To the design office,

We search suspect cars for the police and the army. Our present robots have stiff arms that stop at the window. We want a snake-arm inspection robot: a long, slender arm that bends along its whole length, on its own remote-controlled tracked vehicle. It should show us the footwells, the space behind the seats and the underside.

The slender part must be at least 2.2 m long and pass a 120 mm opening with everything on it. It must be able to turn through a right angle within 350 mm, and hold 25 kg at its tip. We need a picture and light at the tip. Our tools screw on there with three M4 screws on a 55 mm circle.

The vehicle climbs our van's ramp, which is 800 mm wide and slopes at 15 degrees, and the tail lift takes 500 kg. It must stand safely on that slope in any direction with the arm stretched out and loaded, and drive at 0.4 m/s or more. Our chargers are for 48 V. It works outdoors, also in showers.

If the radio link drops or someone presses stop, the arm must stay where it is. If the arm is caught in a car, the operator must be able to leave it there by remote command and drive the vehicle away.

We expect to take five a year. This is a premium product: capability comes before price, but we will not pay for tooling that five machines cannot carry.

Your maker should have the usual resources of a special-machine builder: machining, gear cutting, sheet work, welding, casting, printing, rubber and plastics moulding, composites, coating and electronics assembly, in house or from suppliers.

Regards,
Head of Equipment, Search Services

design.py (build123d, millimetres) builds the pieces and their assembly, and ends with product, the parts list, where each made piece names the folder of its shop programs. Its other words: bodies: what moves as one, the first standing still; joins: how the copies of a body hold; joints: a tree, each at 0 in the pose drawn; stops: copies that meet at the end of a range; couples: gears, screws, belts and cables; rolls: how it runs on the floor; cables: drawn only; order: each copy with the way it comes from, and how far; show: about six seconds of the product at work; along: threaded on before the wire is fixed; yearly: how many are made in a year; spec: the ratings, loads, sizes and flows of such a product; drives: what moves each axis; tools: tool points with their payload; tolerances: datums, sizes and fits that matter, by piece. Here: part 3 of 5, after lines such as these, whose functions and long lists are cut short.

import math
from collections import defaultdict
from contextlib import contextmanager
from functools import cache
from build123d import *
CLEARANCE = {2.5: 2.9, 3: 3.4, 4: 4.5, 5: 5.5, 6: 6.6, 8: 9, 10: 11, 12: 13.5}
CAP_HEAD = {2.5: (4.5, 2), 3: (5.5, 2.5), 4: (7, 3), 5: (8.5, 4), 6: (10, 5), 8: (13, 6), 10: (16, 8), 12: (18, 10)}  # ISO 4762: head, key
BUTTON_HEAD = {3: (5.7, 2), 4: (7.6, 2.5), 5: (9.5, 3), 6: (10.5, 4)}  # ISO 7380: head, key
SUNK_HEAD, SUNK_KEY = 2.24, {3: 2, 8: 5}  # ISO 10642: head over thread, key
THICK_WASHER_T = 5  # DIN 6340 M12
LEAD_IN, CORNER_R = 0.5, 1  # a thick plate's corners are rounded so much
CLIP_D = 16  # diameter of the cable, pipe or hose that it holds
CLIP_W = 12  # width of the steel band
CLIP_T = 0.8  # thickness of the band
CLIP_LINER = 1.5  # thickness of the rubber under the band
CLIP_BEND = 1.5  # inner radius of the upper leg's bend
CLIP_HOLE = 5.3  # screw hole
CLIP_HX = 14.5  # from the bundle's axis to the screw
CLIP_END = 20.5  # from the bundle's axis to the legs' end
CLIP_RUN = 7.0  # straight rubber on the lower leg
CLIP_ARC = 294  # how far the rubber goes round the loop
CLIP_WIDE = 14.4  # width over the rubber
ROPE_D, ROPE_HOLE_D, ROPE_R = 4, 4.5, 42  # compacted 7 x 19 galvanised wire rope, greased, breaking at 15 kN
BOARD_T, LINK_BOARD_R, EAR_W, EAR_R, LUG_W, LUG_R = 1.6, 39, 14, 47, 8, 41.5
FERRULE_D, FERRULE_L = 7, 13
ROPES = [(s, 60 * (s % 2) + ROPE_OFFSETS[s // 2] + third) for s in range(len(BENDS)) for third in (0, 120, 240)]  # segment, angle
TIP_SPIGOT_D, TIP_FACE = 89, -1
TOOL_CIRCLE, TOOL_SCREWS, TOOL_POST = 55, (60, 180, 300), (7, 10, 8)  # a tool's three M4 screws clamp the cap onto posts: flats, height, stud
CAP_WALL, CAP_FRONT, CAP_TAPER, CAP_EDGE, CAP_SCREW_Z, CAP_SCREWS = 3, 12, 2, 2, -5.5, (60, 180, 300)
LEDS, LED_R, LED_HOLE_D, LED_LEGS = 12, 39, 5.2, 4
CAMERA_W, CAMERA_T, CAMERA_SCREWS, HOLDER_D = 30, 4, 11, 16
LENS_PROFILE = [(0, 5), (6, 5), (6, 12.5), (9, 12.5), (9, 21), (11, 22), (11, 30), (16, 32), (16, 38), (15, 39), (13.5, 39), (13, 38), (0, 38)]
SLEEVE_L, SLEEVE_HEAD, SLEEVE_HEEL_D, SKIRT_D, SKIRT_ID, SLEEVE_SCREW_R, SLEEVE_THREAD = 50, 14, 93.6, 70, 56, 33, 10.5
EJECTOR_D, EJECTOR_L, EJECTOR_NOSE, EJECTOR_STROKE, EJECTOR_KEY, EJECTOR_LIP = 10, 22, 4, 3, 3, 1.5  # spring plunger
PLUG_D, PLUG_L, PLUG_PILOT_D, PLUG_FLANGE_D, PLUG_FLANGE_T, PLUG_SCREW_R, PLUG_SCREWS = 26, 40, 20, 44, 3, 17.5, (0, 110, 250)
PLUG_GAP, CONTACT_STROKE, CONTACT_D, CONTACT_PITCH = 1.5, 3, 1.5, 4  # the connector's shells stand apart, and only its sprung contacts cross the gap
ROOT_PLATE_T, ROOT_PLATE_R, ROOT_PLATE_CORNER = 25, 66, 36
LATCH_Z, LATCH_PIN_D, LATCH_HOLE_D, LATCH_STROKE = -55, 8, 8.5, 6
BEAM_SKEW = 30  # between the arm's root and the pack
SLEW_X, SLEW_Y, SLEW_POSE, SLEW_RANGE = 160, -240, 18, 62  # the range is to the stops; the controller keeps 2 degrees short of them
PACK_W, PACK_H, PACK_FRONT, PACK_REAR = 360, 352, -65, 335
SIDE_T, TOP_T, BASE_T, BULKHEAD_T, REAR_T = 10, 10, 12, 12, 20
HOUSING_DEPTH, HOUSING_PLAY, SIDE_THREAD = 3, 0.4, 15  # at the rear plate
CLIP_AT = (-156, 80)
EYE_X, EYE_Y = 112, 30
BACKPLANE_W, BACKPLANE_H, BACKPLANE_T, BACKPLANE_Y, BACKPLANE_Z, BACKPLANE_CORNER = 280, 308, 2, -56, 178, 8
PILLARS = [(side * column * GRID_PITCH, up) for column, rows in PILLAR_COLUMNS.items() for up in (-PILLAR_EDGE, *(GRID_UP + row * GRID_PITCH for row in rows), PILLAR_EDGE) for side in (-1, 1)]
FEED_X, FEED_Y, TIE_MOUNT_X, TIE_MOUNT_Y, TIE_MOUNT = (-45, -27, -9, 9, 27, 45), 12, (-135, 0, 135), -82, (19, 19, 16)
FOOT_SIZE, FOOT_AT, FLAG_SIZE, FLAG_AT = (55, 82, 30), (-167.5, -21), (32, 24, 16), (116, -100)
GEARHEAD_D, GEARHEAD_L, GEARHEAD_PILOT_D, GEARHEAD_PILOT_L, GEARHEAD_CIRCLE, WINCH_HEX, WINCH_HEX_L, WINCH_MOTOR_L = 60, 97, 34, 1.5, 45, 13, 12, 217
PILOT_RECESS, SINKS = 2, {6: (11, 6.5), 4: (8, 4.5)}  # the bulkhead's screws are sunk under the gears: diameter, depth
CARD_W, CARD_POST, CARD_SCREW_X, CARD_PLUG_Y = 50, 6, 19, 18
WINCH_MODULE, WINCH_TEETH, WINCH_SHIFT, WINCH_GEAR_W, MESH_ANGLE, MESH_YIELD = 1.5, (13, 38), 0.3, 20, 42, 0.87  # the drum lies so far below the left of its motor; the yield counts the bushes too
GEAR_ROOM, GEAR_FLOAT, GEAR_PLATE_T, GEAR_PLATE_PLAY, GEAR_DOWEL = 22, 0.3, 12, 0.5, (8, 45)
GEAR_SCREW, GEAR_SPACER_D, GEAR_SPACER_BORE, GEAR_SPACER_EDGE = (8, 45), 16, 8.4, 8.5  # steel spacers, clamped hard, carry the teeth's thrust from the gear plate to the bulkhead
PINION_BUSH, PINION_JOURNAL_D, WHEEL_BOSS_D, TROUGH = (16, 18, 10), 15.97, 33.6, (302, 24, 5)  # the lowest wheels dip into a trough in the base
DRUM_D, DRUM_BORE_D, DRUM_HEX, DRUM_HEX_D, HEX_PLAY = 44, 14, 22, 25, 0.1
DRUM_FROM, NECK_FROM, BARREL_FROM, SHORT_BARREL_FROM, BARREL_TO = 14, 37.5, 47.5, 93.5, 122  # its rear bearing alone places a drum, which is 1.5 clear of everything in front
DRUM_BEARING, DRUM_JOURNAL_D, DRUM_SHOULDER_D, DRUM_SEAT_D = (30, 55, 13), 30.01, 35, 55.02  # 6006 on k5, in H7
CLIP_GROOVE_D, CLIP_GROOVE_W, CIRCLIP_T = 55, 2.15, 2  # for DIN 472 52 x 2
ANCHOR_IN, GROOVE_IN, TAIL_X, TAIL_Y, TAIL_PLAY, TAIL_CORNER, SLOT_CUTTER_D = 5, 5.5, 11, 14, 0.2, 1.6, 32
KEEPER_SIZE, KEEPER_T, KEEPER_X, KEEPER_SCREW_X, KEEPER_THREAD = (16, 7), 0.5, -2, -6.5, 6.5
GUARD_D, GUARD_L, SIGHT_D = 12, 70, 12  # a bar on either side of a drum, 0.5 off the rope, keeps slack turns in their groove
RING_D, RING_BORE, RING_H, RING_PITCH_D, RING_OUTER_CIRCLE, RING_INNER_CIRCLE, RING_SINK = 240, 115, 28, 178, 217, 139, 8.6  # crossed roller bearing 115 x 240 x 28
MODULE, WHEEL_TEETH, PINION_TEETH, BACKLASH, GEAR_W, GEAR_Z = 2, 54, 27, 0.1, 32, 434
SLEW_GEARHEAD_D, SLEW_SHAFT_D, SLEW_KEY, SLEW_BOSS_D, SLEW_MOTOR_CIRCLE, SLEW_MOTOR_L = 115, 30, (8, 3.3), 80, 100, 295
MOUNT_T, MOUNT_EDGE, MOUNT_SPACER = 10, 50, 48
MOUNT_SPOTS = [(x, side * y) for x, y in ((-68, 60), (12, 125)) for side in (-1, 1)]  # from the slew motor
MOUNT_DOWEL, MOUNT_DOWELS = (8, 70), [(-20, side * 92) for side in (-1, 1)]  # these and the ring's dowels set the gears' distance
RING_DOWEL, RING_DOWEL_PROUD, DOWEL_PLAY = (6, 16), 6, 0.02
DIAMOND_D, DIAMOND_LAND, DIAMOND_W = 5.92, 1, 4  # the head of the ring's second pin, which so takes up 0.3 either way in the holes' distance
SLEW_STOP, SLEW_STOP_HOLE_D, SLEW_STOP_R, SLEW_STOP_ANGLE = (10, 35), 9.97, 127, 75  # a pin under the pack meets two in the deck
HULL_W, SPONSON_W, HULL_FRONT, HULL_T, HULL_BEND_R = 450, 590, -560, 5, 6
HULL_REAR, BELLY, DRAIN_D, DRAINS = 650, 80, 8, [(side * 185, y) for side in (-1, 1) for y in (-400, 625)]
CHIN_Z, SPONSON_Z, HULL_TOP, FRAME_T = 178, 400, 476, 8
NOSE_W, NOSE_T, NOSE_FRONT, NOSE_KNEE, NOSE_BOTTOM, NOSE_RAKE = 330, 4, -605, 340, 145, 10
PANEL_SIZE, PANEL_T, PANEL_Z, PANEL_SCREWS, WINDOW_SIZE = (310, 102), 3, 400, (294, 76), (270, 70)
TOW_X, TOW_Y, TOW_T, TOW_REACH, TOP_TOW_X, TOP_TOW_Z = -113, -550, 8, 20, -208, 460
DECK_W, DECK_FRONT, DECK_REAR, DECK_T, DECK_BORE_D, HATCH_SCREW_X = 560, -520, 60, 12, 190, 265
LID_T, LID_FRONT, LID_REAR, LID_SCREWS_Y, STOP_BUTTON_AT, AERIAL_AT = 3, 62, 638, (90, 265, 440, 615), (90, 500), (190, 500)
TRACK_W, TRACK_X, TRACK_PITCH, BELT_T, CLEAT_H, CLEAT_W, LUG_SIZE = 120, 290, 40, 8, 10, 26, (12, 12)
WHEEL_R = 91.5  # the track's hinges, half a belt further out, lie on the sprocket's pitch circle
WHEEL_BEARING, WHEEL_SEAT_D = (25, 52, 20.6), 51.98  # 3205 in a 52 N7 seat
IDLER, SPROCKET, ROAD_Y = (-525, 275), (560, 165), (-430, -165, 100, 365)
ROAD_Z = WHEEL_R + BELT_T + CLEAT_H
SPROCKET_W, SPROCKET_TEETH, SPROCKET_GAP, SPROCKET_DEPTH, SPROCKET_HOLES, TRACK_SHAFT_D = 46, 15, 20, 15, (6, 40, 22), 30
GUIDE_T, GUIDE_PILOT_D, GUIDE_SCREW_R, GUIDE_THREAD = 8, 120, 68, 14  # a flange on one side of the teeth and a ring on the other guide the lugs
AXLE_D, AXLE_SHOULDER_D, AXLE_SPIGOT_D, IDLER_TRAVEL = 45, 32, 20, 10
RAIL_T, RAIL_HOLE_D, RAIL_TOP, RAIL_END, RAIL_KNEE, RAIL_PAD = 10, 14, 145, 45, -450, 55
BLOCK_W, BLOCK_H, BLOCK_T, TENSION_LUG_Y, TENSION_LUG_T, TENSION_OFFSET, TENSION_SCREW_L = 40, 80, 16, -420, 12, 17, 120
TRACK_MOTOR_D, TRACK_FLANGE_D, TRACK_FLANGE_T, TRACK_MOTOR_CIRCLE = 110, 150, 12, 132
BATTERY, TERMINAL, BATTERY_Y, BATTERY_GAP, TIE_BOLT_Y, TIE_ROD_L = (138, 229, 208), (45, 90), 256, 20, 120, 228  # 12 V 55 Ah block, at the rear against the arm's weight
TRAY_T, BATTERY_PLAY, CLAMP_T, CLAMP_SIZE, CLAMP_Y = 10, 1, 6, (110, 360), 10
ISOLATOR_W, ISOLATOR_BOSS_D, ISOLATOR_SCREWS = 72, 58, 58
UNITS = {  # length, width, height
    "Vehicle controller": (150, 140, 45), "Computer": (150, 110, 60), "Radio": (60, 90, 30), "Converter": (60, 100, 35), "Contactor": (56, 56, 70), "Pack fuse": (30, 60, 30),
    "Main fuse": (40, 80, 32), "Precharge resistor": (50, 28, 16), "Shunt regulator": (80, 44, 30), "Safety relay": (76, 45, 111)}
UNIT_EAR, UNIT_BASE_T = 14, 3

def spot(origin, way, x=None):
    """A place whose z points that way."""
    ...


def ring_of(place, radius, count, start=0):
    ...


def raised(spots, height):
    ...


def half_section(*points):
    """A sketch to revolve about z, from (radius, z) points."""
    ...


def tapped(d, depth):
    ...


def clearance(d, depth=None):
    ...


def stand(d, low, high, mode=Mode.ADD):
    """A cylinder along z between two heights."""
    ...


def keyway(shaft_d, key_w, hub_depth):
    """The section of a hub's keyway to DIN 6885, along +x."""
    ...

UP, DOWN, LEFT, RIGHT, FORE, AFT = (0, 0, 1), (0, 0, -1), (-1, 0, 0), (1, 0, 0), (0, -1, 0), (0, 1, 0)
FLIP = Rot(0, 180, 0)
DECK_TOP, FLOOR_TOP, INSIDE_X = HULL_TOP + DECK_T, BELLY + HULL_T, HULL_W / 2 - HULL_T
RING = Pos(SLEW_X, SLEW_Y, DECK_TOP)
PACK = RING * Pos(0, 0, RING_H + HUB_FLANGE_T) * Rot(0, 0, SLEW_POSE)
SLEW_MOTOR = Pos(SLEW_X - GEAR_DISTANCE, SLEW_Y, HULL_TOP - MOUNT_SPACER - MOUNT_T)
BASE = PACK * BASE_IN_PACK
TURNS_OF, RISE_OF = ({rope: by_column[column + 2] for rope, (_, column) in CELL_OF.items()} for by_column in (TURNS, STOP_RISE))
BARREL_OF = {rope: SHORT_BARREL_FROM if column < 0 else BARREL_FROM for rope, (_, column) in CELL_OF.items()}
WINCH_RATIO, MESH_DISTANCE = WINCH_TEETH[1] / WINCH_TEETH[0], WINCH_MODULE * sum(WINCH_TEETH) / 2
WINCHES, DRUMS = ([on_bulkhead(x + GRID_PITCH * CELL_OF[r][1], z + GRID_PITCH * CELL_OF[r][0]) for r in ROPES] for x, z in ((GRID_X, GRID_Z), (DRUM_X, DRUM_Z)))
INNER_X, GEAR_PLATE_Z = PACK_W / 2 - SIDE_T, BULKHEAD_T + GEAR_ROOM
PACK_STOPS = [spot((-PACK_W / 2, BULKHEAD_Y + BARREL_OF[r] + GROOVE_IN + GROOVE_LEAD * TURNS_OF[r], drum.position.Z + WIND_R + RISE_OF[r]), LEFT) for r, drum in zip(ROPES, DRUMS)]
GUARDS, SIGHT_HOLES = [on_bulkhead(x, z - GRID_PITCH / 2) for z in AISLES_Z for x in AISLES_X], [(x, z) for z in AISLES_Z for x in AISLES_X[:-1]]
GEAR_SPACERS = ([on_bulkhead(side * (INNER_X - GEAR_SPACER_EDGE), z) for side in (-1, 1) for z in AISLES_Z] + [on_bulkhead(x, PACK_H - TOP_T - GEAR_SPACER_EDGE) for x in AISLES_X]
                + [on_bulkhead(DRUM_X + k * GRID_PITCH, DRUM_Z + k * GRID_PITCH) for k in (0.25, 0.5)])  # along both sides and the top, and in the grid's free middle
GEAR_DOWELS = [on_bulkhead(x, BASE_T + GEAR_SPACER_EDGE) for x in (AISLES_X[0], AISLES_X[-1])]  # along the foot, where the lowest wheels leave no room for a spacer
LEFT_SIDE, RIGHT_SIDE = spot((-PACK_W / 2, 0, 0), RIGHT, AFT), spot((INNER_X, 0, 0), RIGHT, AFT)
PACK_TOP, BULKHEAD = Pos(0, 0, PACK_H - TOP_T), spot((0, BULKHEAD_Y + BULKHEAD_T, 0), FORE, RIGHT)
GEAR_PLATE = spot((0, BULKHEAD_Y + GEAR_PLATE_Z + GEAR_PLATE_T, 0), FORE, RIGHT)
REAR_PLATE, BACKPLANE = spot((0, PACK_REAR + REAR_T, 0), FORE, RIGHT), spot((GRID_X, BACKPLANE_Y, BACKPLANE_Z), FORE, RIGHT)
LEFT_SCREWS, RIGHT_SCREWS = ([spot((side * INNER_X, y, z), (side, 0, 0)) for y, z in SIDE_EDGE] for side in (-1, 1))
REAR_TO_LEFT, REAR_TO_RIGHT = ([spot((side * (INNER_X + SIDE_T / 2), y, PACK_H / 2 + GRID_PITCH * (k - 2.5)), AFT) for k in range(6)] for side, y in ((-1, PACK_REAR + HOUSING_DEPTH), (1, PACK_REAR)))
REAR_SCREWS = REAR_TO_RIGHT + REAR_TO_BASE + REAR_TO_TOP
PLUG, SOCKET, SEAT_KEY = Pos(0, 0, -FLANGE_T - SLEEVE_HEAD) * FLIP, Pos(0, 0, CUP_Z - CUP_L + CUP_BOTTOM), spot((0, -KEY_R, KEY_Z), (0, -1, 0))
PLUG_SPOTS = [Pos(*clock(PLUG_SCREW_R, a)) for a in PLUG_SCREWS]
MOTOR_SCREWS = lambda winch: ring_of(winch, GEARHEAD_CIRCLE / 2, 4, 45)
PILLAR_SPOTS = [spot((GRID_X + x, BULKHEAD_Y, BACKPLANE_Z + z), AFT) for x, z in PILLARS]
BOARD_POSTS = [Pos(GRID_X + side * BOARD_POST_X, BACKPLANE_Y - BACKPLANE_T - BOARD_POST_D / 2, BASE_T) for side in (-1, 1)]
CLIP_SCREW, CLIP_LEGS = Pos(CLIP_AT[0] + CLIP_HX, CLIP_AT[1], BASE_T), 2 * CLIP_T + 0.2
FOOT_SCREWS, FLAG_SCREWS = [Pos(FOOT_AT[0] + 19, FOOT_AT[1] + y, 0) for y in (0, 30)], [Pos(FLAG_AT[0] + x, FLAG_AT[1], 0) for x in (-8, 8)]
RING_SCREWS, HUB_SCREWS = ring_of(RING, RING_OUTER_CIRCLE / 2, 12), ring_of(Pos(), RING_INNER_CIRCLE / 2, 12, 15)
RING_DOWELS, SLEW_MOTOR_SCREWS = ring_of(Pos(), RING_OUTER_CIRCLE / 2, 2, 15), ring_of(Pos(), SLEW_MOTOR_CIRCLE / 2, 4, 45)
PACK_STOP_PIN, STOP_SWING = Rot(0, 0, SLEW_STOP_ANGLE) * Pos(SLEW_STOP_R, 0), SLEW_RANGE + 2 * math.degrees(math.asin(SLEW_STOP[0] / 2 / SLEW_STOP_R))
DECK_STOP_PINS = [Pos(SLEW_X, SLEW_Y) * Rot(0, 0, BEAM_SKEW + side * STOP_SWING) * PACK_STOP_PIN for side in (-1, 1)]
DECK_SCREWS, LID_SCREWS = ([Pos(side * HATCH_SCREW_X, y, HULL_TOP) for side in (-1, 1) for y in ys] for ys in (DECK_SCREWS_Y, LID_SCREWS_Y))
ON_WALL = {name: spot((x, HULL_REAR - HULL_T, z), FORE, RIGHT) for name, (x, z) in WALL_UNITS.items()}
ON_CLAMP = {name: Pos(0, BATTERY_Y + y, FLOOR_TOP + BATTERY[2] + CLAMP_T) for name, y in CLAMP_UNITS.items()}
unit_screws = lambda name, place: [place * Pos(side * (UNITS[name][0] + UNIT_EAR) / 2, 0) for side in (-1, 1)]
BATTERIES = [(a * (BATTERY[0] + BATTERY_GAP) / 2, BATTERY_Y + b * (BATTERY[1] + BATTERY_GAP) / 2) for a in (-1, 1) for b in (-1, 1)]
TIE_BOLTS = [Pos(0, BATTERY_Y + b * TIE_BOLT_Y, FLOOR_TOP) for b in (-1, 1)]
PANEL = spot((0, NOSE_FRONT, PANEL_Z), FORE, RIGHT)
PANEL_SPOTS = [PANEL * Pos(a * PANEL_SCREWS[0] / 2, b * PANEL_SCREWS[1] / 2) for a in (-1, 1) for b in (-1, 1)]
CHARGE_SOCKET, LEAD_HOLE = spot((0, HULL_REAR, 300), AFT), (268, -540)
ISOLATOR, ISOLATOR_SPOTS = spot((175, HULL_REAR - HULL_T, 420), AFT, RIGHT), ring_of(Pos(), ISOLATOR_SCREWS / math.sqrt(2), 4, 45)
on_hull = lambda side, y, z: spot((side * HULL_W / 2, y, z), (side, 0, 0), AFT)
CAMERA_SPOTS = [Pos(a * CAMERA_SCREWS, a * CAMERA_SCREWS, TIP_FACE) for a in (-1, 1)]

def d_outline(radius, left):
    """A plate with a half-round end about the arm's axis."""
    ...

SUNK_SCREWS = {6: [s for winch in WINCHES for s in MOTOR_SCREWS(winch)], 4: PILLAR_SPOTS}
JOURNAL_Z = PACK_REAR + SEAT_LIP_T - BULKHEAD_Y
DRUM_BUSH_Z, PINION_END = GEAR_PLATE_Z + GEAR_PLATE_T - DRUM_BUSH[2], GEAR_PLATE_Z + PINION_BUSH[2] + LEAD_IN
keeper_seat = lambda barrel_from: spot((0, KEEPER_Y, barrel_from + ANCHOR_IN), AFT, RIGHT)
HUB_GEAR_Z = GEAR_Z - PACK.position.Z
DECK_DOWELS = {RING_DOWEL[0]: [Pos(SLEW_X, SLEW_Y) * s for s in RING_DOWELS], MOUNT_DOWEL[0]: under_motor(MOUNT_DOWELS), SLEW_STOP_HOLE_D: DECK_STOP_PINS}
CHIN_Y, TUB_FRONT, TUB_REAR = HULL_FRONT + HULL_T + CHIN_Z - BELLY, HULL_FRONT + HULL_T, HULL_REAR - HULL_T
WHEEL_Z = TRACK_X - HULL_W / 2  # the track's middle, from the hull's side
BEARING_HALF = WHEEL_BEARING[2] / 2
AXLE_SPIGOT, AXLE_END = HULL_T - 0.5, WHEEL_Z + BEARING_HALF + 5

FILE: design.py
def axle_section():
    spigot, body, shoulder, journal = AXLE_SPIGOT_D / 2, AXLE_D / 2, AXLE_SHOULDER_D / 2, WHEEL_BEARING[0] / 2
    near, far = WHEEL_Z - BEARING_HALF, WHEEL_Z + BEARING_HALF
    clip = [(journal, far), (23.9 / 2, far), (23.9 / 2, far + 1.3), (journal, far + 1.3)]  # groove for DIN 471 25 x 1.2
    return half_section((0, -AXLE_SPIGOT), (spigot - LEAD_IN, -AXLE_SPIGOT), (spigot, LEAD_IN - AXLE_SPIGOT), (spigot, 0), (body, 0), (body, 25), (shoulder, 40), (shoulder, near), (journal, near), *clip,
                        (journal, AXLE_END - 1), (journal - 1, AXLE_END), (0, AXLE_END))


def make_axle(idler=False):
    """The idler's is bolted through from outside, so that the track is tensioned without opening the hull."""
    with BuildPart() as axle:
        revolve(axle_section(), Axis.Z)
        with Locations(Pos(0, 0, -AXLE_SPIGOT) * FLIP):
            clearance(12) if idler else tapped(12, 25)
    return axle.part


GUIDE_Z = SPROCKET_W / 2 - GUIDE_T
GUIDE_SCREWS = ring_of(Pos(0, 0, GUIDE_Z), GUIDE_SCREW_R, 5, 90)


def sprocket_section():
    half, bore, pilot = SPROCKET_W / 2, TRACK_SHAFT_D / 2, GUIDE_PILOT_D / 2 - 0.15
    return half_section((bore + 1, -half), (WHEEL_R, -half), (WHEEL_R, GUIDE_Z), (pilot, GUIDE_Z), (pilot, half - LEAD_IN), (pilot - LEAD_IN, half), (bore, half), (bore, 1 - half))


def sprocket_gaps():
    with BuildSketch() as gaps:
        with PolarLocations(WHEEL_R + 5, SPROCKET_TEETH):
            SlotOverall(2 * (SPROCKET_DEPTH + 5), SPROCKET_GAP)
    return gaps.sketch


def make_sprocket():
    count, radius, d = SPROCKET_HOLES
    with BuildPart() as sprocket:
        revolve(sprocket_section(), Axis.Z)
        extrude(sprocket_gaps(), GUIDE_Z, both=True, mode=Mode.SUBTRACT)
        extrude(keyway(TRACK_SHAFT_D, 8, 3.3), SPROCKET_W, both=True, mode=Mode.SUBTRACT)
        with PolarLocations(radius, count):
            Hole(d / 2)
        with Locations(*GUIDE_SCREWS):
            tapped(6, GUIDE_THREAD)
    return sprocket.part


def make_guide_ring():
    with BuildPart() as ring:
        stand(2 * WHEEL_R, 0, GUIDE_T)
        Hole(GUIDE_PILOT_D / 2)
        with Locations(*GUIDE_SCREWS):
            clearance(6)
    return ring.part


def make_tension_block():
    """The nut of the idler's bolt; it is too tall to turn past the hull's front."""
    with BuildPart() as block:
        Box(BLOCK_W, BLOCK_H, BLOCK_T, align=(Align.CENTER, Align.CENTER, Align.MIN))
        Hole(12 / 2)
    return block.part


def make_tension_lug():
    with BuildPart() as lug:
        with BuildSketch():
            add(d_outline(16, -TENSION_OFFSET))
        extrude(amount=TENSION_LUG_T)
        Hole(10 / 2)
    return lug.part


# ---------------------------------------------------------------- bought parts
def make_track():
    """Hinged rubber links, each with a cleat outside and a driving lug inside."""
    def loop(radius):
        with BuildSketch() as face:
            Polygon(SPROCKET, IDLER, (ROAD_Y[0], ROAD_Z), (ROAD_Y[-1], ROAD_Z), align=None)
            offset(amount=radius)
        return face.sketch.face()

    path = loop(WHEEL_R + BELT_T / 2).outer_wire()  # through the hinges
    count = round(path.length / TRACK_PITCH)
    first = path.param_at_point((SPROCKET[0] + WHEEL_R + BELT_T / 2, SPROCKET[1], 0))
    turn = 1 if path.tangent_at(first).Y > 0 else -1

    def links(shift):
        """Places along the inner face; x points outward."""
        along = [(first + (k + shift) / count) % 1 for k in range(count)]
        return [Location(path.position_at(u), math.degrees(math.atan2(turn * path.tangent_at(u).Y, turn * path.tangent_at(u).X)) - 90) * Pos(-BELT_T / 2, 0) for u in along]

    def strip(stagger, lugs):
        with BuildSketch() as section:
            add(loop(WHEEL_R + BELT_T))
            with Locations(*links(0)):
                Polygon((1, -CLEAT_W / 2), (2 * CLEAT_H, 3 - CLEAT_W / 2), (2 * CLEAT_H, CLEAT_W / 2 - 3), (1, CLEAT_W / 2), align=None)
            add(loop(ROAD_Z), mode=Mode.INTERSECT)
            add(loop(WHEEL_R), mode=Mode.SUBTRACT)
            with Locations(*[place * Pos(BELT_T, 0) for place in links(0.5 + stagger)]):
                Rectangle(6, 2.5, mode=Mode.SUBTRACT)  # the gap at a hinge's knuckle
            if lugs:
                with Locations(*links(0)):
                    Polygon((2, LUG_SIZE[0] / 2 + 1), (-LUG_SIZE[1], LUG_SIZE[0] / 4), (-LUG_SIZE[1], -LUG_SIZE[0] / 4), (2, -LUG_SIZE[0] / 2 - 1), align=None)
        return section.sketch

    width = TRACK_W / 5
    outer, inner, middle = strip(0.08, False), strip(-0.08, False), strip(0.08, True)
    with BuildPart() as track:
        extrude([Pos(0, 0, (k - 2.5) * width) * face for k, s in enumerate((outer, inner, middle, inner, outer)) for face in s.faces()], width, dir=UP)
    return track.part


def key_socket(key, top, depth):
    with BuildSketch(Plane.XY.offset(top - depth)) as socket:
        RegularPolygon(key / 2, 6, major_radius=False)
    extrude(socket.sketch, depth, mode=Mode.SUBTRACT)


def shank(d, length):
    return [(0, -length), (0.4 * d, -length), (d / 2, 0.1 * d - length)]


def make_cap_screw(d, length):
    head, key = CAP_HEAD[d]
    with BuildPart() as screw:
        revolve(half_section(*shank(d, length), (d / 2, 0), (head / 2, 0), (head / 2, 0.9 * d), (0.45 * head, d), (0, d)), Axis.Z)
        key_socket(key, d, 0.55 * d)
    return screw.part


def make_button_screw(d, length):
    (head, key), high = BUTTON_HEAD[d], 0.55 * d
    with BuildPart() as screw:
        revolve(half_section(*shank(d, length), (d / 2, 0), (head / 2, 0), (head / 2, 0.15 * high), (0.45 * head, 0.4 * high), (0.62 * key, high), (0, high)), Axis.Z)
        key_socket(key, high, 0.6 * high)
    return screw.part


def make_sunk_screw(d, length):
    head = d * SUNK_HEAD
    with BuildPart() as screw:
        revolve(half_section(*shank(d, length), (d / 2, (d - head) / 2), (head / 2, 0), (0, 0)), Axis.Z)
        key_socket(SUNK_KEY[d], 0, 0.4 * d)
    return screw.part


def make_hex_screw(d, length, flats, height):
    with BuildPart() as screw:
        revolve(half_section(*shank(d, length), (d / 2, 0), (0, 0)), Axis.Z)
        with BuildSketch():
            RegularPolygon(flats / 2, 6, major_radius=False)
        extrude(amount=height)
    return screw.part


def make_threaded_rod(d, length):
    with BuildPart() as rod:
        revolve(half_section(*shank(d, length), (d / 2, 0), (0, 0)), Axis.Z)
    return rod.part


def make_nut(d, flats, height):
    with BuildPart() as nut:
        with BuildSketch():
            RegularPolygon(flats / 2, 6, major_radius=False)
            Circle(d / 2, mode=Mode.SUBTRACT)
        extrude(amount=height)
    return nut.part


def make_tube(bore, outside, length):
    """Washers, spacers, ferrules and bearing rings."""
    with BuildPart() as tube:
        stand(outside, 0, length)
        Hole(bore / 2)
    return tube.part


def make_bearing_ring(size, outer):
    bore, outside, width = size
    parting = bore + 0.32 * (outside - bore)
    return make_tube(parting + 0.05, outside, width) if outer else make_tube(bore, parting, width)


def make_dowel(d, length):
    with BuildPart() as dowel:
        stand(d, 0, length)
        chamfer(dowel.edges().filter_by(GeomType.CIRCLE), 0.1 * d)
    return dowel.part


def make_diamond_pin():
    """A round shank, and a head that bears only on two lands, toward +y and -y."""
    (d, length), head, land, waist = RING_DOWEL, DIAMOND_D / 2, DIAMOND_LAND / 2, DIAMOND_W / 2
    neck, reach = length - RING_DOWEL_PROUD, math.sqrt(head ** 2 - land ** 2)
    with BuildPart() as pin:
        revolve(half_section((0, 0), (d / 2 - LEAD_IN, 0), (d / 2, LEAD_IN), (d / 2, neck), (head, neck), (head, length - LEAD_IN), (head - LEAD_IN, length), (0, length)), Axis.Z)
        with BuildSketch(Plane.XY.offset(neck)):
            tip = reach * waist / (waist - land)
            Circle(d)
            Polygon((waist, 0), (0, tip), (-waist, 0), (0, -tip), align=None, mode=Mode.SUBTRACT)
        extrude(amount=RING_DOWEL_PROUD, mode=Mode.SUBTRACT)
    return pin.part


def make_circlip(groove, width, thickness):
    """DIN 471 with a positive width, DIN 472 with a negative one."""
    with BuildPart() as clip:
        with BuildSketch():
            Circle(groove / 2 + max(width, 0))
            Circle(groove / 2 + min(width, 0), mode=Mode.SUBTRACT)
            Rectangle(0.18 * groove, groove, align=(Align.CENTER, Align.MAX), mode=Mode.SUBTRACT)
        extrude(amount=thickness)
    return clip.part


def keyed_shaft(d, low, high, key_w, proud, key_from, key_length):
    stand(d - 0.02, low, high)  # h7, with a key to DIN 6885
    with BuildSketch(Plane.YZ) as key:
        with Locations((0, key_from + key_length / 2)):
            SlotOverall(key_length, key_w, rotation=90)
    extrude(key.sketch, d / 2 + proud)


def make_tail_ferrule():
    with BuildPart() as ferrule:
        stand(FERRULE_D, -FERRULE_L, 0)
        fillet(ferrule.edges().filter_by(GeomType.CIRCLE), TAIL_CORNER - TAIL_PLAY)
        Hole(ROPE_D / 2)
    return ferrule.part


def make_winch_motor():
    """Gearhead with its torque sensor, motor, brake and encoder, with two posts for the servo card."""
    head, pilot, end = GEARHEAD_D / 2, GEARHEAD_PILOT_D / 2 - 0.02, -WINCH_MOTOR_L
    with BuildPart() as motor:
        revolve(half_section((0, -20), (11.05, -20), (11.05, GEARHEAD_PILOT_L), (pilot, GEARHEAD_PILOT_L), (pilot, 0), (head, 0), (head, -GEARHEAD_L), (25, -GEARHEAD_L),
                             (25, end + 45), (24, end + 45), (24, end + 20), (22.5, end + 20), (22.5, end), (0, end)), Axis.Z)
        with Locations((-CARD_SCREW_X, 0, end - CARD_POST / 2), (CARD_SCREW_X, 0, end - CARD_POST / 2)):
            Cylinder(3, CARD_POST)
            Hole(3 / 2, CARD_POST)
        with Locations(*MOTOR_SCREWS(Pos())):
            Hole(6 / 2, 12)
    return motor.part


def make_winch_shaft():
    face = GEARHEAD_PILOT_L - 2 * GEAR_FLOAT  # short of the pinion's shoulder, wherever that floats
    with BuildPart() as shaft:
        stand(22, -19.9, face)
        key_socket(WINCH_HEX + HEX_PLAY, face, WINCH_HEX_L + 2)
    return shaft.part


PINION_Z = GEAR_Z - 1 - SLEW_MOTOR.position.Z


def make_slew_motor():
    head, pilot, end = SLEW_GEARHEAD_D / 2, SLEW_BOSS_D / 2 - 0.02, -SLEW_MOTOR_L
    with BuildPart() as motor:
        revolve(half_section((0, -30), (20.05, -30), (20.05, 4), (pilot, 4), (pilot, 0), (head, 0), (head, -140), (36, -140), (36, end + 40), (30, end + 40), (30, end), (0, end)), Axis.Z)
        with Locations(*SLEW_MOTOR_SCREWS):
            Hole(8 / 2, 16)
    return motor.part


def make_slew_shaft():
    end = PINION_Z + GEAR_W + 1.5
    with BuildPart() as shaft:
        stand(40, -29.9, PINION_Z)
        keyed_shaft(SLEW_SHAFT_D, PINION_Z, end, SLEW_KEY[0], 3, PINION_Z + 1, GEAR_W)
        with Locations((0, 0, end)):
            Hole(12 / 2, 28)
    return shaft.part


SPROCKET_Z = WHEEL_Z - SPROCKET_W / 2


def make_track_motor():
    body, flange = TRACK_MOTOR_D / 2, TRACK_FLANGE_D / 2
    with BuildPart() as motor:
        revolve(half_section((0, -30), (20.05, -30), (20.05, SPROCKET_Z - 5), (38, SPROCKET_Z - 5), (44, TRACK_FLANGE_T), (flange, TRACK_FLANGE_T), (flange, 0), (body, 0), (body, -80), (50, -80), (50, -170), (42, -170), (42, -205), (0, -205)), Axis.Z)
        with PolarLocations(TRACK_MOTOR_CIRCLE / 2, 6):
            Hole(8 / 2, TRACK_FLANGE_T)
    return motor.part


def make_track_shaft():
    end = SPROCKET_Z + SPROCKET_W - 1
    with BuildPart() as shaft:
        stand(40, -29.9, SPROCKET_Z)
        keyed_shaft(TRACK_SHAFT_D, SPROCKET_Z, end, 8, 3, SPROCKET_Z + 4, 36)
        with Locations((0, 0, end)):
            Hole(12 / 2, 28)
    return shaft.part


def make_slew_ring(outer):
    with BuildPart() as ring:
        add(make_tube(RING_PITCH_D + 0.05, RING_D, RING_H) if outer else make_tube(RING_BORE, RING_PITCH_D - 0.05, RING_H))
        with PolarLocations((RING_OUTER_CIRCLE if outer else RING_INNER_CIRCLE) / 2, 12), Locations((0, 0, RING_H)):
            CounterBoreHole(CLEARANCE[8] / 2, 7, RING_SINK) if outer else Hole(8 / 2)
        if outer:
            with Locations(*RING_DOWELS):
                Hole((RING_DOWEL[0] + DOWEL_PLAY) / 2, RING_DOWEL_PROUD + 2)
    return ring.part


def make_isolator(part):
    with BuildPart() as isolator:
        if part == "body":
            with BuildSketch():
                RectangleRounded(ISOLATOR_W, ISOLATOR_W, 6)
            extrude(amount=-40)
            stand(ISOLATOR_BOSS_D, 0, 8)
            stand(20.1, -10, 8, Mode.SUBTRACT)
            with Locations(*ISOLATOR_SPOTS):
                Hole(5 / 2, 10)
        else:
            stand(20, -9.9, 10)
            with BuildSketch(Plane.XY.offset(8.5)):
                SlotOverall(50, 12)
            extrude(amount=16)
    return isolator.part


def make_gland():
    with BuildPart() as gland:
        revolve(half_section((3.5, -8), (8, -8), (8, 0), (7.6, 0), (7.6, 5.5), (10.6, 5.5), (10.6, 19), (7.6, 25), (2.5, 25), (2.5, 15), (3.5, 15)), Axis.Z)
        with BuildSketch():
            RegularPolygon(19 / 2, 6, major_radius=False)
            Circle(3.5, mode=Mode.SUBTRACT)
        extrude(amount=3.5)
    return gland.part


def make_clip_band():
    r, b = CLIP_D / 2 + CLIP_LINER + CLIP_T / 2, CLIP_BEND + CLIP_T / 2  # to the middle of the band: the loop, the upper leg's bend
    zl, zu = r + CLIP_T / 2, 1.5 * CLIP_T + 0.2
    fall = math.asin((zl - zu - b) / (r + b))
    xb = (r + b) * math.cos(fall)
    deg = math.degrees(fall)
    with BuildPart() as band:
        with BuildLine(Plane.XZ) as path:
            Line((CLIP_END, CLIP_T / 2), (0, CLIP_T / 2))
            CenterArc((0, zl), r, -90, -270 - deg)
            CenterArc((xb, zu + b), b, 180 - deg, 90 + deg)
            Line((xb, zu), (CLIP_END, zu))
        with BuildSketch(Plane(origin=(CLIP_END, 0, CLIP_T / 2), x_dir=(0, 1, 0), z_dir=(-1, 0, 0))):
            Rectangle(CLIP_W, CLIP_T)
        sweep(path=path.line)
        with Locations((CLIP_HX, 0)):
            Cylinder(CLIP_HOLE / 2, 10, mode=Mode.SUBTRACT)
        fillet(band.edges().filter_by(Axis.Z).group_by(Axis.X)[-1], 0.4 * CLIP_W)  # the legs' rounded ends
    return band.part


def make_clip_liner():
    r = CLIP_D / 2 + CLIP_LINER  # the band's inside
    zl = r + CLIP_T
    with BuildPart() as liner:
        with BuildSketch(Plane.YZ) as channel:  # a channel that grips the band's edges
            with Locations((0, (CLIP_T + CLIP_LINER - 0.8) / 2)):
                Rectangle(CLIP_WIDE, CLIP_T + CLIP_LINER + 0.8)
            with Locations((0, CLIP_T / 2)):
                Rectangle(CLIP_W + 0.1, CLIP_T + 0.1, mode=Mode.SUBTRACT)
            with Locations((0, -0.5)):
                Rectangle(CLIP_W - 4, 1.2, mode=Mode.SUBTRACT)
        extrude(amount=CLIP_RUN)
        revolve(channel.sketch, axis=Axis((0, 0, zl), (0, 1, 0)), revolution_arc=CLIP_ARC)
        split(bisect_by=Plane.XY)  # the screw presses the lips flat on the face below
    return liner.part


def make_latch_coil():
    bore = LATCH_PIN_D / 2 + 0.05
    with BuildPart() as coil:
        revolve(half_section((bore, -14), (8, -14), (8, 0), (12.5, 0), (12.5, 40), (0, 40), (0, 10 + LATCH_STROKE), (bore, 10 + LATCH_STROKE)), Axis.Z)
    return coil.part


def make_latch_pin():
    with BuildPart() as pin:
        stand(LATCH_PIN_D, SKIRT_D / 2 - ROOT_PLATE_R - LATCH_STROKE + 1, 10)
        chamfer(pin.edges().sort_by(Axis.Z)[0], LEAD_IN)
    return pin.part


SOCKET_L = PLUG.position.Z - PLUG_L - PLUG_GAP - SOCKET.position.Z


def make_connector(length, socket=False):
    """Spring contacts meet pads on a flat face, which parts at any angle; three unevenly spaced screws clock each half."""
    with BuildPart() as body:
        stand(PLUG_PILOT_D - 0.1, -6, 0)
        stand(PLUG_FLANGE_D, 0, PLUG_FLANGE_T)
        stand(PLUG_D, 0, length)
        if socket:
            with Locations(Pos(), *ring_of(Pos(), CONTACT_PITCH, 6), *ring_of(Pos(), 2 * CONTACT_PITCH, 12)):
                stand(CONTACT_D, length, length + PLUG_GAP)
        with Locations(*PLUG_SPOTS):
            clearance(3)
    return body.part


def make_charging_socket():
    with BuildPart() as body:
        stand(20, -10, 0)
        stand(26, 0, 12)
        stand(18.2, 1.5, 12, Mode.SUBTRACT)
    return body.part


def make_ejector():
    with BuildPart() as body:
        stand(EJECTOR_D, -EJECTOR_L, 0)
        chamfer(body.edges().filter_by(GeomType.CIRCLE), 0.1 * EJECTOR_D)
        stand(EJECTOR_NOSE + 0.1, -EJECTOR_LIP, 0, Mode.SUBTRACT)
        stand(EJECTOR_NOSE + 0.16 * EJECTOR_D, -EJECTOR_LIP - 0.7 * EJECTOR_L, -EJECTOR_LIP, Mode.SUBTRACT)  # room for the spring
        key_socket(EJECTOR_KEY, EJECTOR_KEY - EJECTOR_L, EJECTOR_KEY)
    return body.part


def make_ejector_pin():
    with BuildPart() as pin:
        stand(EJECTOR_NOSE, -EJECTOR_LIP, EJECTOR_STROKE)
        fillet(pin.edges().filter_by(GeomType.CIRCLE).sort_by(Axis.Z)[-1], 0.42 * EJECTOR_NOSE)
        stand(EJECTOR_NOSE + 0.14 * EJECTOR_D, -EJECTOR_LIP - 0.2 * EJECTOR_D, -EJECTOR_LIP)
    return pin.part


def make_tool_post():
    flats, height, stud = TOOL_POST
    with BuildPart() as post:
        add(make_hex_screw(4, stud, flats, height))
        with Locations((0, 0, height)):
            Hole(4 / 2, height - 2)
    return post.part


def make_camera():
    with BuildPart() as camera:
        with BuildSketch():
            RectangleRounded(CAMERA_W, CAMERA_W, 3)
        extrude(amount=CAMERA_T)
        stand(HOLDER_D, 0, LENS_PROFILE[2][1] - TIP_FACE)
        stand(12, CAMERA_T, CAP_FRONT + 5, Mode.SUBTRACT)  # M12 x 0.5 lens mount
        with Locations(*CAMERA_SPOTS):
            clearance(2.5)
    return camera.part


def make_lens():
    with BuildPart() as lens:
        revolve(half_section(*LENS_PROFILE), Axis.Z)
        with PolarLocations(LENS_PROFILE[3][0], 20), Locations((0, 0, 17)):
            Box(1, 1.2, 7, mode=Mode.SUBTRACT)  # the focusing ring's grip
    return lens.part


def make_led():
    with BuildPart() as led:
        stand(5, 0, 6.1)
        with Locations((0, 0, 6.1)):
            Sphere(2.5)
        stand(5.8, 0, 1)
        Box(3, 0.5, LED_LEGS, align=(Align.CENTER, Align.CENTER, Align.MAX))
    return led.part


def make_side_camera():
    with BuildPart() as camera:
        with Locations((0, 12, 0)):
            Box(24, 40, 4, align=(Align.CENTER, Align.CENTER, Align.MIN))
        with Locations(Location((20, 36, 14), (0, 90, 0))):
            Cylinder(14, 70)
        with Locations(Location((55, 36, 14), (0, 90, 0))):
            Cylinder(11, 6, mode=Mode.SUBTRACT)
        clearance(5, 4)
    return camera.part


def make_tie_mount(length, width, height):
    with BuildPart() as mount:
        Box(length, width, height / 4, align=(Align.CENTER, Align.CENTER, Align.MIN))
        Box(length / 3, width, height, align=(Align.CENTER, Align.CENTER, Align.MIN))
        with Locations(Location((0, 0, 0.6 * height), (0, 90, 0))):
            Cylinder(0.3 * height, length, mode=Mode.SUBTRACT)
    return mount.part


def make_eye_bolt():
    with BuildPart() as bolt:
        revolve(half_section(*shank(8, 13), (4, 0), (10, 0), (10, 2.7), (2.2, 6), (0, 6)), Axis.Z)
        with Locations(Location((0, 0, 18), (90, 0, 0))):
            Torus(14, 4)
    return bolt.part


def make_battery():
    with BuildPart() as battery:
        with BuildSketch():
            RectangleRounded(*BATTERY[:2], 5)
        extrude(amount=BATTERY[2])
        with Locations(*[(TERMINAL[0], side * TERMINAL[1], BATTERY[2]) for side in (-1, 1)]):
            Cylinder(8, 12)
    return battery.part


def make_unit(name):
    """A cased unit on a base with two ears; the wide ones have fins."""
    length, width, height = UNITS[name]
    with BuildPart() as unit:
        with BuildSketch():
            RectangleRounded(length + 2 * UNIT_EAR, width, 3)
        extrude(amount=UNIT_BASE_T)
        with BuildSketch():
            Circle(length / 2) if length == width else RectangleRounded(length, width - 4, 4)
        extrude(amount=height)
        if width >= 100:
            with Locations((0, 0, height)), GridLocations(10, 0, length // 10 - 1, 1):
                Box(5, width, 16, mode=Mode.SUBTRACT)
        with GridLocations(length + UNIT_EAR, 0, 2, 1):
            clearance(5)
    return unit.part


def make_stop_button(part):
    with BuildPart() as button:
        if part == "body":
            revolve(half_section((0, -47), (11, -47), (11, 0), (14.75, 0), (14.75, 11), (9.1, 11), (9.1, 5), (0, 5)), Axis.Z)
        else:
            stand(40, 20, 39)
            fillet(button.edges().sort_by(Axis.Z)[-1], 9)
            stand(18, 10.2, 20)
    return button.part


def make_aerial():
    with BuildPart() as aerial:
        revolve(half_section((0, -16), (5, -16), (5, 0), (14, 0), (14, 8), (9, 14), (9, 70), (5, 78), (4, 300), (0, 300)), Axis.Z)
    return aerial.part


def make_feed_terminal():
    """A blade in the board, with the insulated receptacle that is pushed onto it."""
    with BuildPart() as terminal:
        Box(6.3, 5, 4, align=(Align.CENTER, Align.CENTER, Align.MIN))
        with Locations((0, 0, 4)):
            Box(9, 15, 5, align=(Align.CENTER, Align.CENTER, Align.MIN))
        with Locations(Location((0, -12, 6.5), (90, 0, 0))):
            Cylinder(3.2, 10)
    return terminal.part


# ---------------------------------------------------------------- assembly: each copy, its body, and the step that brings it
PLACES, BODIES, JOINS, JOINTS, COUPLES, DRIVES, CABLES, LISTS = defaultdict(list), defaultdict(list), [], [], [], [], [], [[]]
SCREW_KINDS = {"Cap screw": "ISO4762", "Hex screw": "ISO4017", "Button screw": "ISO7380", "Countersunk screw": "ISO10642"}


def point(place, at=(0, 0, 0)):
    return [round(v, 4) for v in (place * Pos(*at)).position]


def heading(place, way=UP):
    return [round(v, 6) + 0 for v in ((place * Pos(*way)).position - place.position).normalized()]


def new(name, place, body):
    PLACES[name].append(place)
    BODIES[body].append(f"{name}-{len(PLACES[name])}")
    return BODIES[body][-1]


def step(copies, way, travel, **more):
    LISTS[-1].append({"put": list(copies), **({"from": list(way), "travel": travel} if LISTS[-1] else {}), **more})


def fit(name, places, body, travel, way=None):
    """Copies that come from one side share a step; without a way, each comes along its own z."""
    copies, sides = [], defaultdict(list)
    for place in places:
        copies.append(new(name, place, body))
        sides[tuple(way or heading(place))].append(copies[-1])
    for side, together in sides.items():
        step(together, side, travel)
    return copies


def fit_unit(place, travel, way, *parts):
    """The fixed and the moving part of a bought unit, as (name, body)."""
    copies = [new(name, place, body) for name, body in parts]
    step(copies, heading(place, way), travel)
    return copies


def screw(kind, d, length, frame, spots, grip, body):
    return fit(f"{kind} screw M{d}x{length}", raised([frame * s for s in spots], grip), body, length + 2)


def join(how, copies, others):
    JOINS.extend([a, b, how] for a in copies for b in others)


def through_hatch(inward, along):
    """The last step's pieces come down through the hull's hatch, then along the hull, then out to its side."""
    last = LISTS[-1][-1]
    last["path"] = [[inward * v for v in last.pop("from")], *[[0, along, 0]] * bool(along), [0, 0, HULL_TOP]]
    del last["travel"]


@contextmanager
def group(name, way, travel, **more):
    """Built aside, then put on as one."""
    LISTS.append([])
    yield
    steps = LISTS.pop()
    LISTS[-1].append({"group": name, "steps": steps})
    step([f"@{name}"], way, travel, **more)


def hinge(name, on, moves, place, axis=UP, **more):
    JOINTS.append({"name": name, "type": "hinge", "on": on, "moves": moves, "at": point(place), "axis": heading(place, axis), **more})


def drive(joint, by, rated, peak, speed, brake=True):
    DRIVES.append({"joint": joint, "by": by, "rated": round(rated), "peak": round(peak), "speed": round(speed), "brake": brake})


WORLD, HULL, HANDS = Pos(), "hull", {"left": -1, "right": 1}

# the welded hull
floor = fit("Hull floor", [WORLD], HULL, 0)
sides = [fit(f"Hull side {hand}", [WORLD], HULL, 100, (side, 0, 0))[0] for hand, side in HANDS.items()]
front = fit("Hull front", [spot((0, TUB_FRONT, 0), FORE, RIGHT)], HULL, 50)
rear = fit("Hull rear", [spot((0, HULL_REAR, 0), FORE, RIGHT)], HULL, 50, AFT)
nose = fit("Nose", [WORLD], HULL, 150, FORE)
cheeks = fit("Nose cheek", [spot((x, 0, 0), RIGHT, AFT) for x in (-NOSE_W / 2, NOSE_W / 2 - NOSE_T)], HULL, 150, FORE)
LUGS = {side: spot((side * (HULL_W / 2 + TENSION_OFFSET), TENSION_LUG_Y, IDLER[1]), AFT, (side, 0, 0)) for side in HANDS.values()}
for side, plate in zip(LUGS, sides):
    rail = fit("Axle rail", [spot((side * (INSIDE_X - RAIL_T / 2) - RAIL_T / 2, 0, 0), RIGHT, AFT)], HULL, 30, (-side, 0, 0))
    through_hatch(20, 0)
    join("weld", rail, [plate] + floor)
    join("weld", fit("Tension lug", [LUGS[side]], HULL, 30, (side, 0, 0)), [plate])
join("weld", fit("Battery tray", [Pos(0, 0, FLOOR_TOP)], HULL, 420), floor)
frame = fit("Hull frame", [Pos(0, 0, HULL_TOP - FRAME_T)], HULL, 50)
join("weld", sides, floor + front + rear + frame)
join("weld", front + rear, floor + frame)
join("weld", nose + cheeks, front)
join("weld", nose, cheeks)
join("weld", fit("Tow eye", [spot((TOP_TOW_X, HULL_FRONT - TOW_REACH, TOP_TOW_Z), UP, FORE)], HULL, 30, FORE), front)
join("weld", fit("Tow eye", [spot((TOW_X, TOW_Y + TOW_T, NOSE_BOTTOM - TOW_REACH), FORE, DOWN)], HULL, 30, DOWN), nose)
fit("Front panel", [PANEL], HULL, 20)
screw("Button", 4, 8, WORLD, PANEL_SPOTS, PANEL_T, HULL)
fit("Cable gland", [Pos(*LEAD_HOLE, HULL_TOP - FRAME_T) * FLIP], HULL, 15)
LISTS[-1][-1] = {"put": ["Cable gland-1"], "path": [[0, 0, -12], [-120, 120, 0], [0, 0, 100]]}

# running gear
for hand, side in HANDS.items():
    motor, body, track = on_hull(side, *SPROCKET), f"{hand} sprocket", f"Track-{len(PLACES['Track']) + 1}"
    unit = fit_unit(motor, 260, UP, ("Track motor", HULL), ("Track motor shaft", body))
    screw("Cap", 8, 16, motor * FLIP, ring_of(WORLD, TRACK_MOTOR_CIRCLE / 2, 6, 90), HULL_T, HULL)
    through_hatch(INSIDE_X + 4, -150)
    sprocket = fit("Sprocket", [motor * Pos(0, 0, WHEEL_Z)], body, 80)
    fit("Guide ring", [motor * Pos(0, 0, WHEEL_Z + GUIDE_Z)], body, 20)
    screw("Cap", 6, 20, motor * Pos(0, 0, WHEEL_Z), GUIDE_SCREWS, GUIDE_T, body)
    fit("Washer M12", [motor * Pos(0, 0, SPROCKET_Z + SPROCKET_W)], body, 20)
    screw("Cap", 12, 25, motor, [Pos(0, 0, SPROCKET_Z + SPROCKET_W)], THICK_WASHER_T, body)
    hinge(f"{hand} track", HULL, body, motor, (0, 0, side))
    drive(f"{hand} track", unit, 120, 240, 300)
    for n, (y, z) in enumerate([IDLER] + [(y, ROAD_Z) for y in ROAD_Y]):
        axle, body = on_hull(side, y, z), f"{hand} wheel {n}" if n else f"{hand} idler"
        inside, hub = axle * FLIP * Pos(0, 0, HULL_T + RAIL_T), axle * Pos(0, 0, WHEEL_Z)
        stub_axle = fit("Axle" if n else "Idler axle", [axle], HULL, 20)
        fit("Washer M12" if n else "Tension block", [inside], HULL, 20)
        through_hatch(30, 100)
        if n:
            screw("Cap", 12, 35, inside, [WORLD], THICK_WASHER_T, HULL)
            through_hatch(80, 100)
        else:
            screw("Cap", 12, 110, axle, [WORLD], AXLE_END, HULL)
            fit("Nut M10", [LUGS[side] * Pos(0, 0, TENSION_LUG_T)], HULL, 60)
            screw("Hex", 10, TENSION_SCREW_L, LUGS[side], [WORLD], y + AXLE_D / 2 + TENSION_SCREW_L - TENSION_LUG_Y, HULL)
        with group(body, heading(axle), 100):
            wheel = fit("Wheel", [hub], body, 0)
            outer, inner = fit_unit(hub * Pos(0, 0, -BEARING_HALF), 70, UP, ("Wheel bearing outer ring", body), ("Wheel bearing inner ring", HULL))
            join("snap", fit("Bore circlip", [hub * Pos(0, 0, BEARING_HALF)], body, 50), wheel)
        join("snap", fit("Shaft circlip", [hub * Pos(0, 0, BEARING_HALF)], HULL, 50), stub_axle)
        join("press", [outer], wheel)
        hinge(body, HULL, body, axle, (0, 0, side))
        COUPLES.append({"follows": body, "drive": f"{hand} track", "between": wheel + sprocket, "belt": track})
    LISTS[-1].append({"put": [new("Track", spot((side * TRACK_X, 0, 0), RIGHT, AFT), HULL)], "in_place": "wound"})


# electrics and batteries
def fit_cased(units):
    for name, place in units.items():
        fit(name, [place], HULL, 0)
        through_hatch(50, 0)
        screw("Cap", 5, 8, WORLD, unit_screws(name, place), UNIT_BASE_T, HULL)
        through_hatch(100, 0)


fit_cased(ON_WALL)
for x, y in sorted(BATTERIES, key=lambda at: at[1]):
    fit("Battery", [Pos(x, y, FLOOR_TOP) * Rot(0, 0, 180 * (x < 0))], HULL, 0)
    through_hatch(2 * TRAY_T, 100 * (y < BATTERY_Y))
fit("Battery clamp", [Pos(0, BATTERY_Y, FLOOR_TOP + BATTERY[2])], HULL, 200)
fit("Tie rod", raised(TIE_BOLTS, TIE_ROD_L + 1), HULL, 420)
fit("Lock nut M8", raised(TIE_BOLTS, BATTERY[2] + CLAMP_T), HULL, 200)
fit_cased(ON_CLAMP)
fit("Charging socket", [CHARGE_SOCKET], HULL, 20)
isolator = fit_unit(ISOLATOR, 70, DOWN, ("Isolator", HULL), ("Isolator knob", "isolator knob"))
through_hatch(80, 0)
screw("Button", 5, 12, ISOLATOR, ISOLATOR_SPOTS, HULL_T, HULL)
hinge("isolator", HULL, "isolator knob", ISOLATOR, range=[0, 90], holds_by=isolator[::-1])
STOP_BUTTON, AERIAL = (Pos(*at, HULL_TOP + LID_T) for at in (STOP_BUTTON_AT, AERIAL_AT))
with group("lid", UP, 80):
    fit("Rear lid", [Pos(0, 0, HULL_TOP)], HULL, 0)
    fit_unit(STOP_BUTTON, 60, UP, ("Stop button", HULL), ("Stop button head", "stop button"))
    fit("Stop button nut", [STOP_BUTTON * FLIP * Pos(0, 0, LID_T)], HULL, 60)
    fit("Aerial", [AERIAL], HULL, 30)
    fit("Nut M10", [AERIAL * FLIP * Pos(0, 0, LID_T)], HULL, 30)
screw("Button", 6, 10, WORLD, LID_SCREWS, LID_T, HULL)
JOINTS.append({"name": "stop button", "type": "slide", "on": HULL, "moves": "stop button", "at": point(STOP_BUTTON), "axis": list(DOWN), "range": [0, 5], "holds_by": ["Stop button head-1", "Stop button-1"]})

# deck and slew
SLEW_RATIO = WHEEL_TEETH / PINION_TEETH
PINION = SLEW_MOTOR * Rot(0, 0, 180 / PINION_TEETH - SLEW_RATIO * SLEW_POSE)
SPACERS = [SLEW_MOTOR * Pos(x, y, MOUNT_T) for x, y in MOUNT_SPOTS]
with group("deck", UP, 330):
    deck = fit("Deck", [Pos(0, 0, HULL_TOP)], HULL, 0)
    for name, place in zip(("Ring dowel", "Diamond pin"), raised(DECK_DOWELS[RING_DOWEL[0]], DECK_TOP + RING_DOWEL_PROUD - RING_DOWEL[1])):
        join("press", fit(name, [spot(place.position, UP, RING_DOWELS[0].position)], HULL, 20), deck)  # the diamond's lands stand across the line between the two
    join("press", fit("Mount dowel", raised(DECK_DOWELS[MOUNT_DOWEL[0]], DECK_TOP - MOUNT_DOWEL[1]), HULL, 20, DOWN), deck)
    deck_stops = fit("Stop pin", raised(DECK_STOP_PINS, HULL_TOP), HULL, 20)
    join("press", deck_stops, deck)
    step([new("Slewing ring outer", RING, HULL), new("Slewing ring inner", RING * Rot(0, 0, SLEW_POSE + 15), "pack")], UP, 30)
    screw("Cap", 8, 30, WORLD, RING_SCREWS, RING_H - RING_SINK, HULL)
    fit("Mount spacer", SPACERS, HULL, 20, DOWN)
    with group("slew drive", DOWN, 60):
        fit("Slew mount", [SLEW_MOTOR], HULL, 0)
        unit = [new("Slew motor", SLEW_MOTOR, HULL), new("Slew motor shaft", PINION, "pinion")]
        step(unit, DOWN, 60)
        screw("Countersunk", 8, 20, SLEW_MOTOR, SLEW_MOTOR_SCREWS, MOUNT_T, HULL)
        pinion = fit("Slew pinion", [PINION * Pos(0, 0, PINION_Z)], "pinion", 40)
        fit("Washer M12", [PINION * Pos(0, 0, PINION_Z + GEAR_W + 2)], "pinion", 20)
        screw("Cap", 12, 25, PINION, [Pos(0, 0, PINION_Z + GEAR_W + 2)], THICK_WASHER_T, "pinion")
    screw("Cap", 8, 70, WORLD, [s * FLIP for s in SPACERS], MOUNT_T, HULL)
screw("Countersunk", 8, 20, WORLD, DECK_SCREWS, DECK_T, HULL)
hub = fit("Slew hub", [PACK], "pack", 100)
join("glue", fit("Bore liner", [PACK * Pos(0, 0, HUB_GEAR_Z)], "pack", 100), hub)
SLEW_ENDS = [side * SLEW_RANGE + BEAM_SKEW - SLEW_POSE for side in (-1, 1)]
hinge("slew", HULL, "pack", RING, range=SLEW_ENDS)
hinge("slew motor", HULL, "pinion", SLEW_MOTOR)
COUPLES.append({"follows": "slew motor", "drive": "slew", "ratio": -SLEW_RATIO, "between": pinion + hub})
drive("slew", unit, *(0.97 * SLEW_RATIO * torque for torque in (180, 250)), 15)  # stretched out with the full payload, the arm asks 290 N m across the steepest slope

# pack
in_pack = lambda *places: [PACK * place for place in places]
with group("pack base", UP, 60):
    base = fit("Pack base", [PACK], "pack", 0)
    pack_stop = fit("Stop pin", in_pack(PACK_STOP_PIN * Pos(0, 0, BASE_T - SLEW_STOP[1])), "pack", 20, DOWN)
    join("press", pack_stop, base)
    fit("Pack foot", in_pack(Pos(*FOOT_AT)), "pack", 20, DOWN)
    fit("Pack toe", in_pack(Pos(*FLAG_AT)), "pack", 20, DOWN)
    screw("Cap", 5, 20, PACK, FOOT_SCREWS + FLAG_SCREWS, BASE_T, "pack")
    fit("Board post", in_pack(*BOARD_POSTS), "pack", 20)
    screw("Cap", 4, 20, PACK, [s * FLIP for s in BOARD_POSTS], BASE_T, "pack")
    fit_unit(PACK * Pos(*CLIP_AT, BASE_T), 20, UP, ("Cable clip", "pack"), ("Cable clip liner", "pack"))
    fit("Washer M5", in_pack(CLIP_SCREW * Pos(0, 0, CLIP_LEGS)), "pack", 20)
    screw("Button", 5, 12, PACK, [CLIP_SCREW], CLIP_LEGS + 1, "pack")
screw("Cap", 8, 40, PACK, HUB_SCREWS, BASE_T, "pack")
with group("winch bank", UP, 360):
    plate = fit("Motor bulkhead", in_pack(BULKHEAD), "pack", 0)
    join("press", fit("Pinion bush", raised(in_pack(*WINCHES), BULKHEAD_T - PINION_BUSH[2]), "pack", 20), plate)
    join("press", fit("Gear dowel", in_pack(*GEAR_DOWELS), "pack", 20), plate)
    PINIONS = [winch * Rot(0, 0, 180 - MESH_ANGLE + WINCH_RATIO * (180 / WINCH_TEETH[1] - MESH_ANGLE)) for winch in in_pack(*WINCHES)]
    MOTORS = [[new("Winch motor", winch, "pack"), new("Winch motor shaft", place, f"pinion {n}")] for n, (winch, place) in enumerate(zip(in_pack(*WINCHES), PINIONS), 1)]
    for unit in MOTORS:
        step(unit, heading(PACK, FORE), 50)
    screw("Cap", 6, 16, PACK, SUNK_SCREWS[6], BULKHEAD_T - SINKS[6][1], "pack")
    fit("Board pillar", in_pack(*PILLAR_SPOTS), "pack", 280, heading(PACK, FORE))
    screw("Cap", 4, 16, PACK, SUNK_SCREWS[4], BULKHEAD_T - SINKS[4][1], "pack")
    MESHES = [fit("Winch pinion", [place], f"pinion {n}", 60) + fit("Winch wheel", [axis], f"drum {n}", 40) for n, (place, axis) in enumerate(zip(PINIONS, in_pack(*DRUMS)), 1)]
    fit("Gear spacer", raised(in_pack(*GEAR_SPACERS), BULKHEAD_T), "pack", 40)
    with group("gear plate", heading(PACK, AFT), 30):
        plate = fit("Gear plate", in_pack(GEAR_PLATE), "pack", 0)
        join("press", fit("Pinion bush", raised(in_pack(*WINCHES), GEAR_PLATE_Z), "pack", 20, heading(PACK, FORE)), plate)
        join("press", fit("Drum bush", raised(in_pack(*DRUMS), DRUM_BUSH_Z), "pack", 20), plate)
        fit("Rope guard", raised(in_pack(*GUARDS), GEAR_PLATE_Z + GEAR_PLATE_T), "pack", 20)
        screw("Cap", 6, 80, PACK, GUARDS, GEAR_PLATE_Z + GEAR_PLATE_T + GUARD_L, "pack")
    screw("Cap", *GEAR_SCREW, PACK, GEAR_SPACERS, GEAR_PLATE_Z + GEAR_PLATE_T, "pack")
    CARDS = [winch * Pos(0, 0, -WINCH_MOTOR_L - CARD_POST) * FLIP for winch in in_pack(*WINCHES)]
    fit("Servo card", CARDS, "pack", 60)
    screw("Button", 3, 6, WORLD, [card * Pos(side * CARD_SCREW_X, 0) for card in CARDS for side in (-1, 1)], BOARD_T, "pack")
    with group("backplane", heading(PACK, FORE), 30):
        backplane = fit("Backplane", in_pack(BACKPLANE), "pack", 0)
        FEEDS = [PACK * BACKPLANE * Pos(x, FEED_Y, BACKPLANE_T) for x in FEED_X]
        join("solder", fit("Feed terminal", FEEDS, "pack", 20), backplane)
    screw("Button", 4, 10, PACK * BACKPLANE, [Pos(*at) for at in PILLARS], BACKPLANE_T, "pack")
with group("left side", heading(PACK, LEFT), 40):
    plate = fit("Pack side left", in_pack(LEFT_SIDE), "pack", 0)
    join("press", fit("Conduit stop", in_pack(*PACK_STOPS), "pack", 20), plate)
fit("Pack side right", in_pack(RIGHT_SIDE), "pack", 40)
fit("Pack top", in_pack(PACK_TOP), "pack", 40)
screw("Button", 5, 20, PACK, LEFT_SCREWS + RIGHT_SCREWS, SIDE_T, "pack")
plate = fit("Rear plate", in_pack(REAR_PLATE), "pack", 40, heading(PACK, AFT))
screw("Cap", 5, 30, PACK, REAR_TO_LEFT, REAR_T - HOUSING_DEPTH, "pack")
screw("Cap", 5, 30, PACK, REAR_SCREWS, REAR_T, "pack")
WOUND = [axis * Rot(0, 0, 360 * TURNS_OF[rope] - 180) for rope, axis in zip(ROPES, in_pack(*DRUMS))]  # each rope leaves the top of its drum
for n, (rope, place) in enumerate(zip(ROPES, WOUND), 1):
    body, seat = f"drum {n}", place * keeper_seat(BARREL_OF[rope])
    with group(body, heading(place), 140):
        drum = fit("Winch drum" if BARREL_OF[rope] == BARREL_FROM else "Short drum", [place], body, 0)
        outer, inner = fit_unit(place * Pos(0, 0, JOURNAL_Z), 20, UP, ("Drum bearing outer ring", "pack"), ("Drum bearing inner ring", body))
        fit("Tail ferrule", [seat * spot((TAIL_X, 0, -FERRULE_D / 2), RIGHT)], body, 20, heading(seat))
        fit("Ferrule keeper", [seat], body, 20)
        screw("Button", 3, 6, seat, [Pos(KEEPER_SCREW_X, 0)], KEEPER_T, body)
    join("press", [inner], drum)
    hinge(f"winch {n}", "pack", body, place)
    hinge(f"winch motor {n}", "pack", f"pinion {n}", PINIONS[n - 1])
    COUPLES.append({"follows": f"winch motor {n}", "drive": f"winch {n}", "ratio": -WINCH_RATIO, "between": MESHES[n - 1]})
join("snap", fit("Drum circlip", raised(in_pack(*DRUMS), JOURNAL_Z + DRUM_BEARING[2] + CLIP_GROOVE_W - CIRCLIP_T), "pack", 20), plate)
fit("Eye bolt", in_pack(*[Pos(side * EYE_X, EYE_Y, PACK_H) for side in (-1, 1)]), "pack", 20)
TIE_MOUNTS = in_pack(*[Pos(x, TIE_MOUNT_Y, BASE_T) for x in TIE_MOUNT_X])
join("glue", fit("Cable saddle", TIE_MOUNTS, "pack", 20), base)

# bracket
in_base = lambda *places: [BASE * place for place in places]
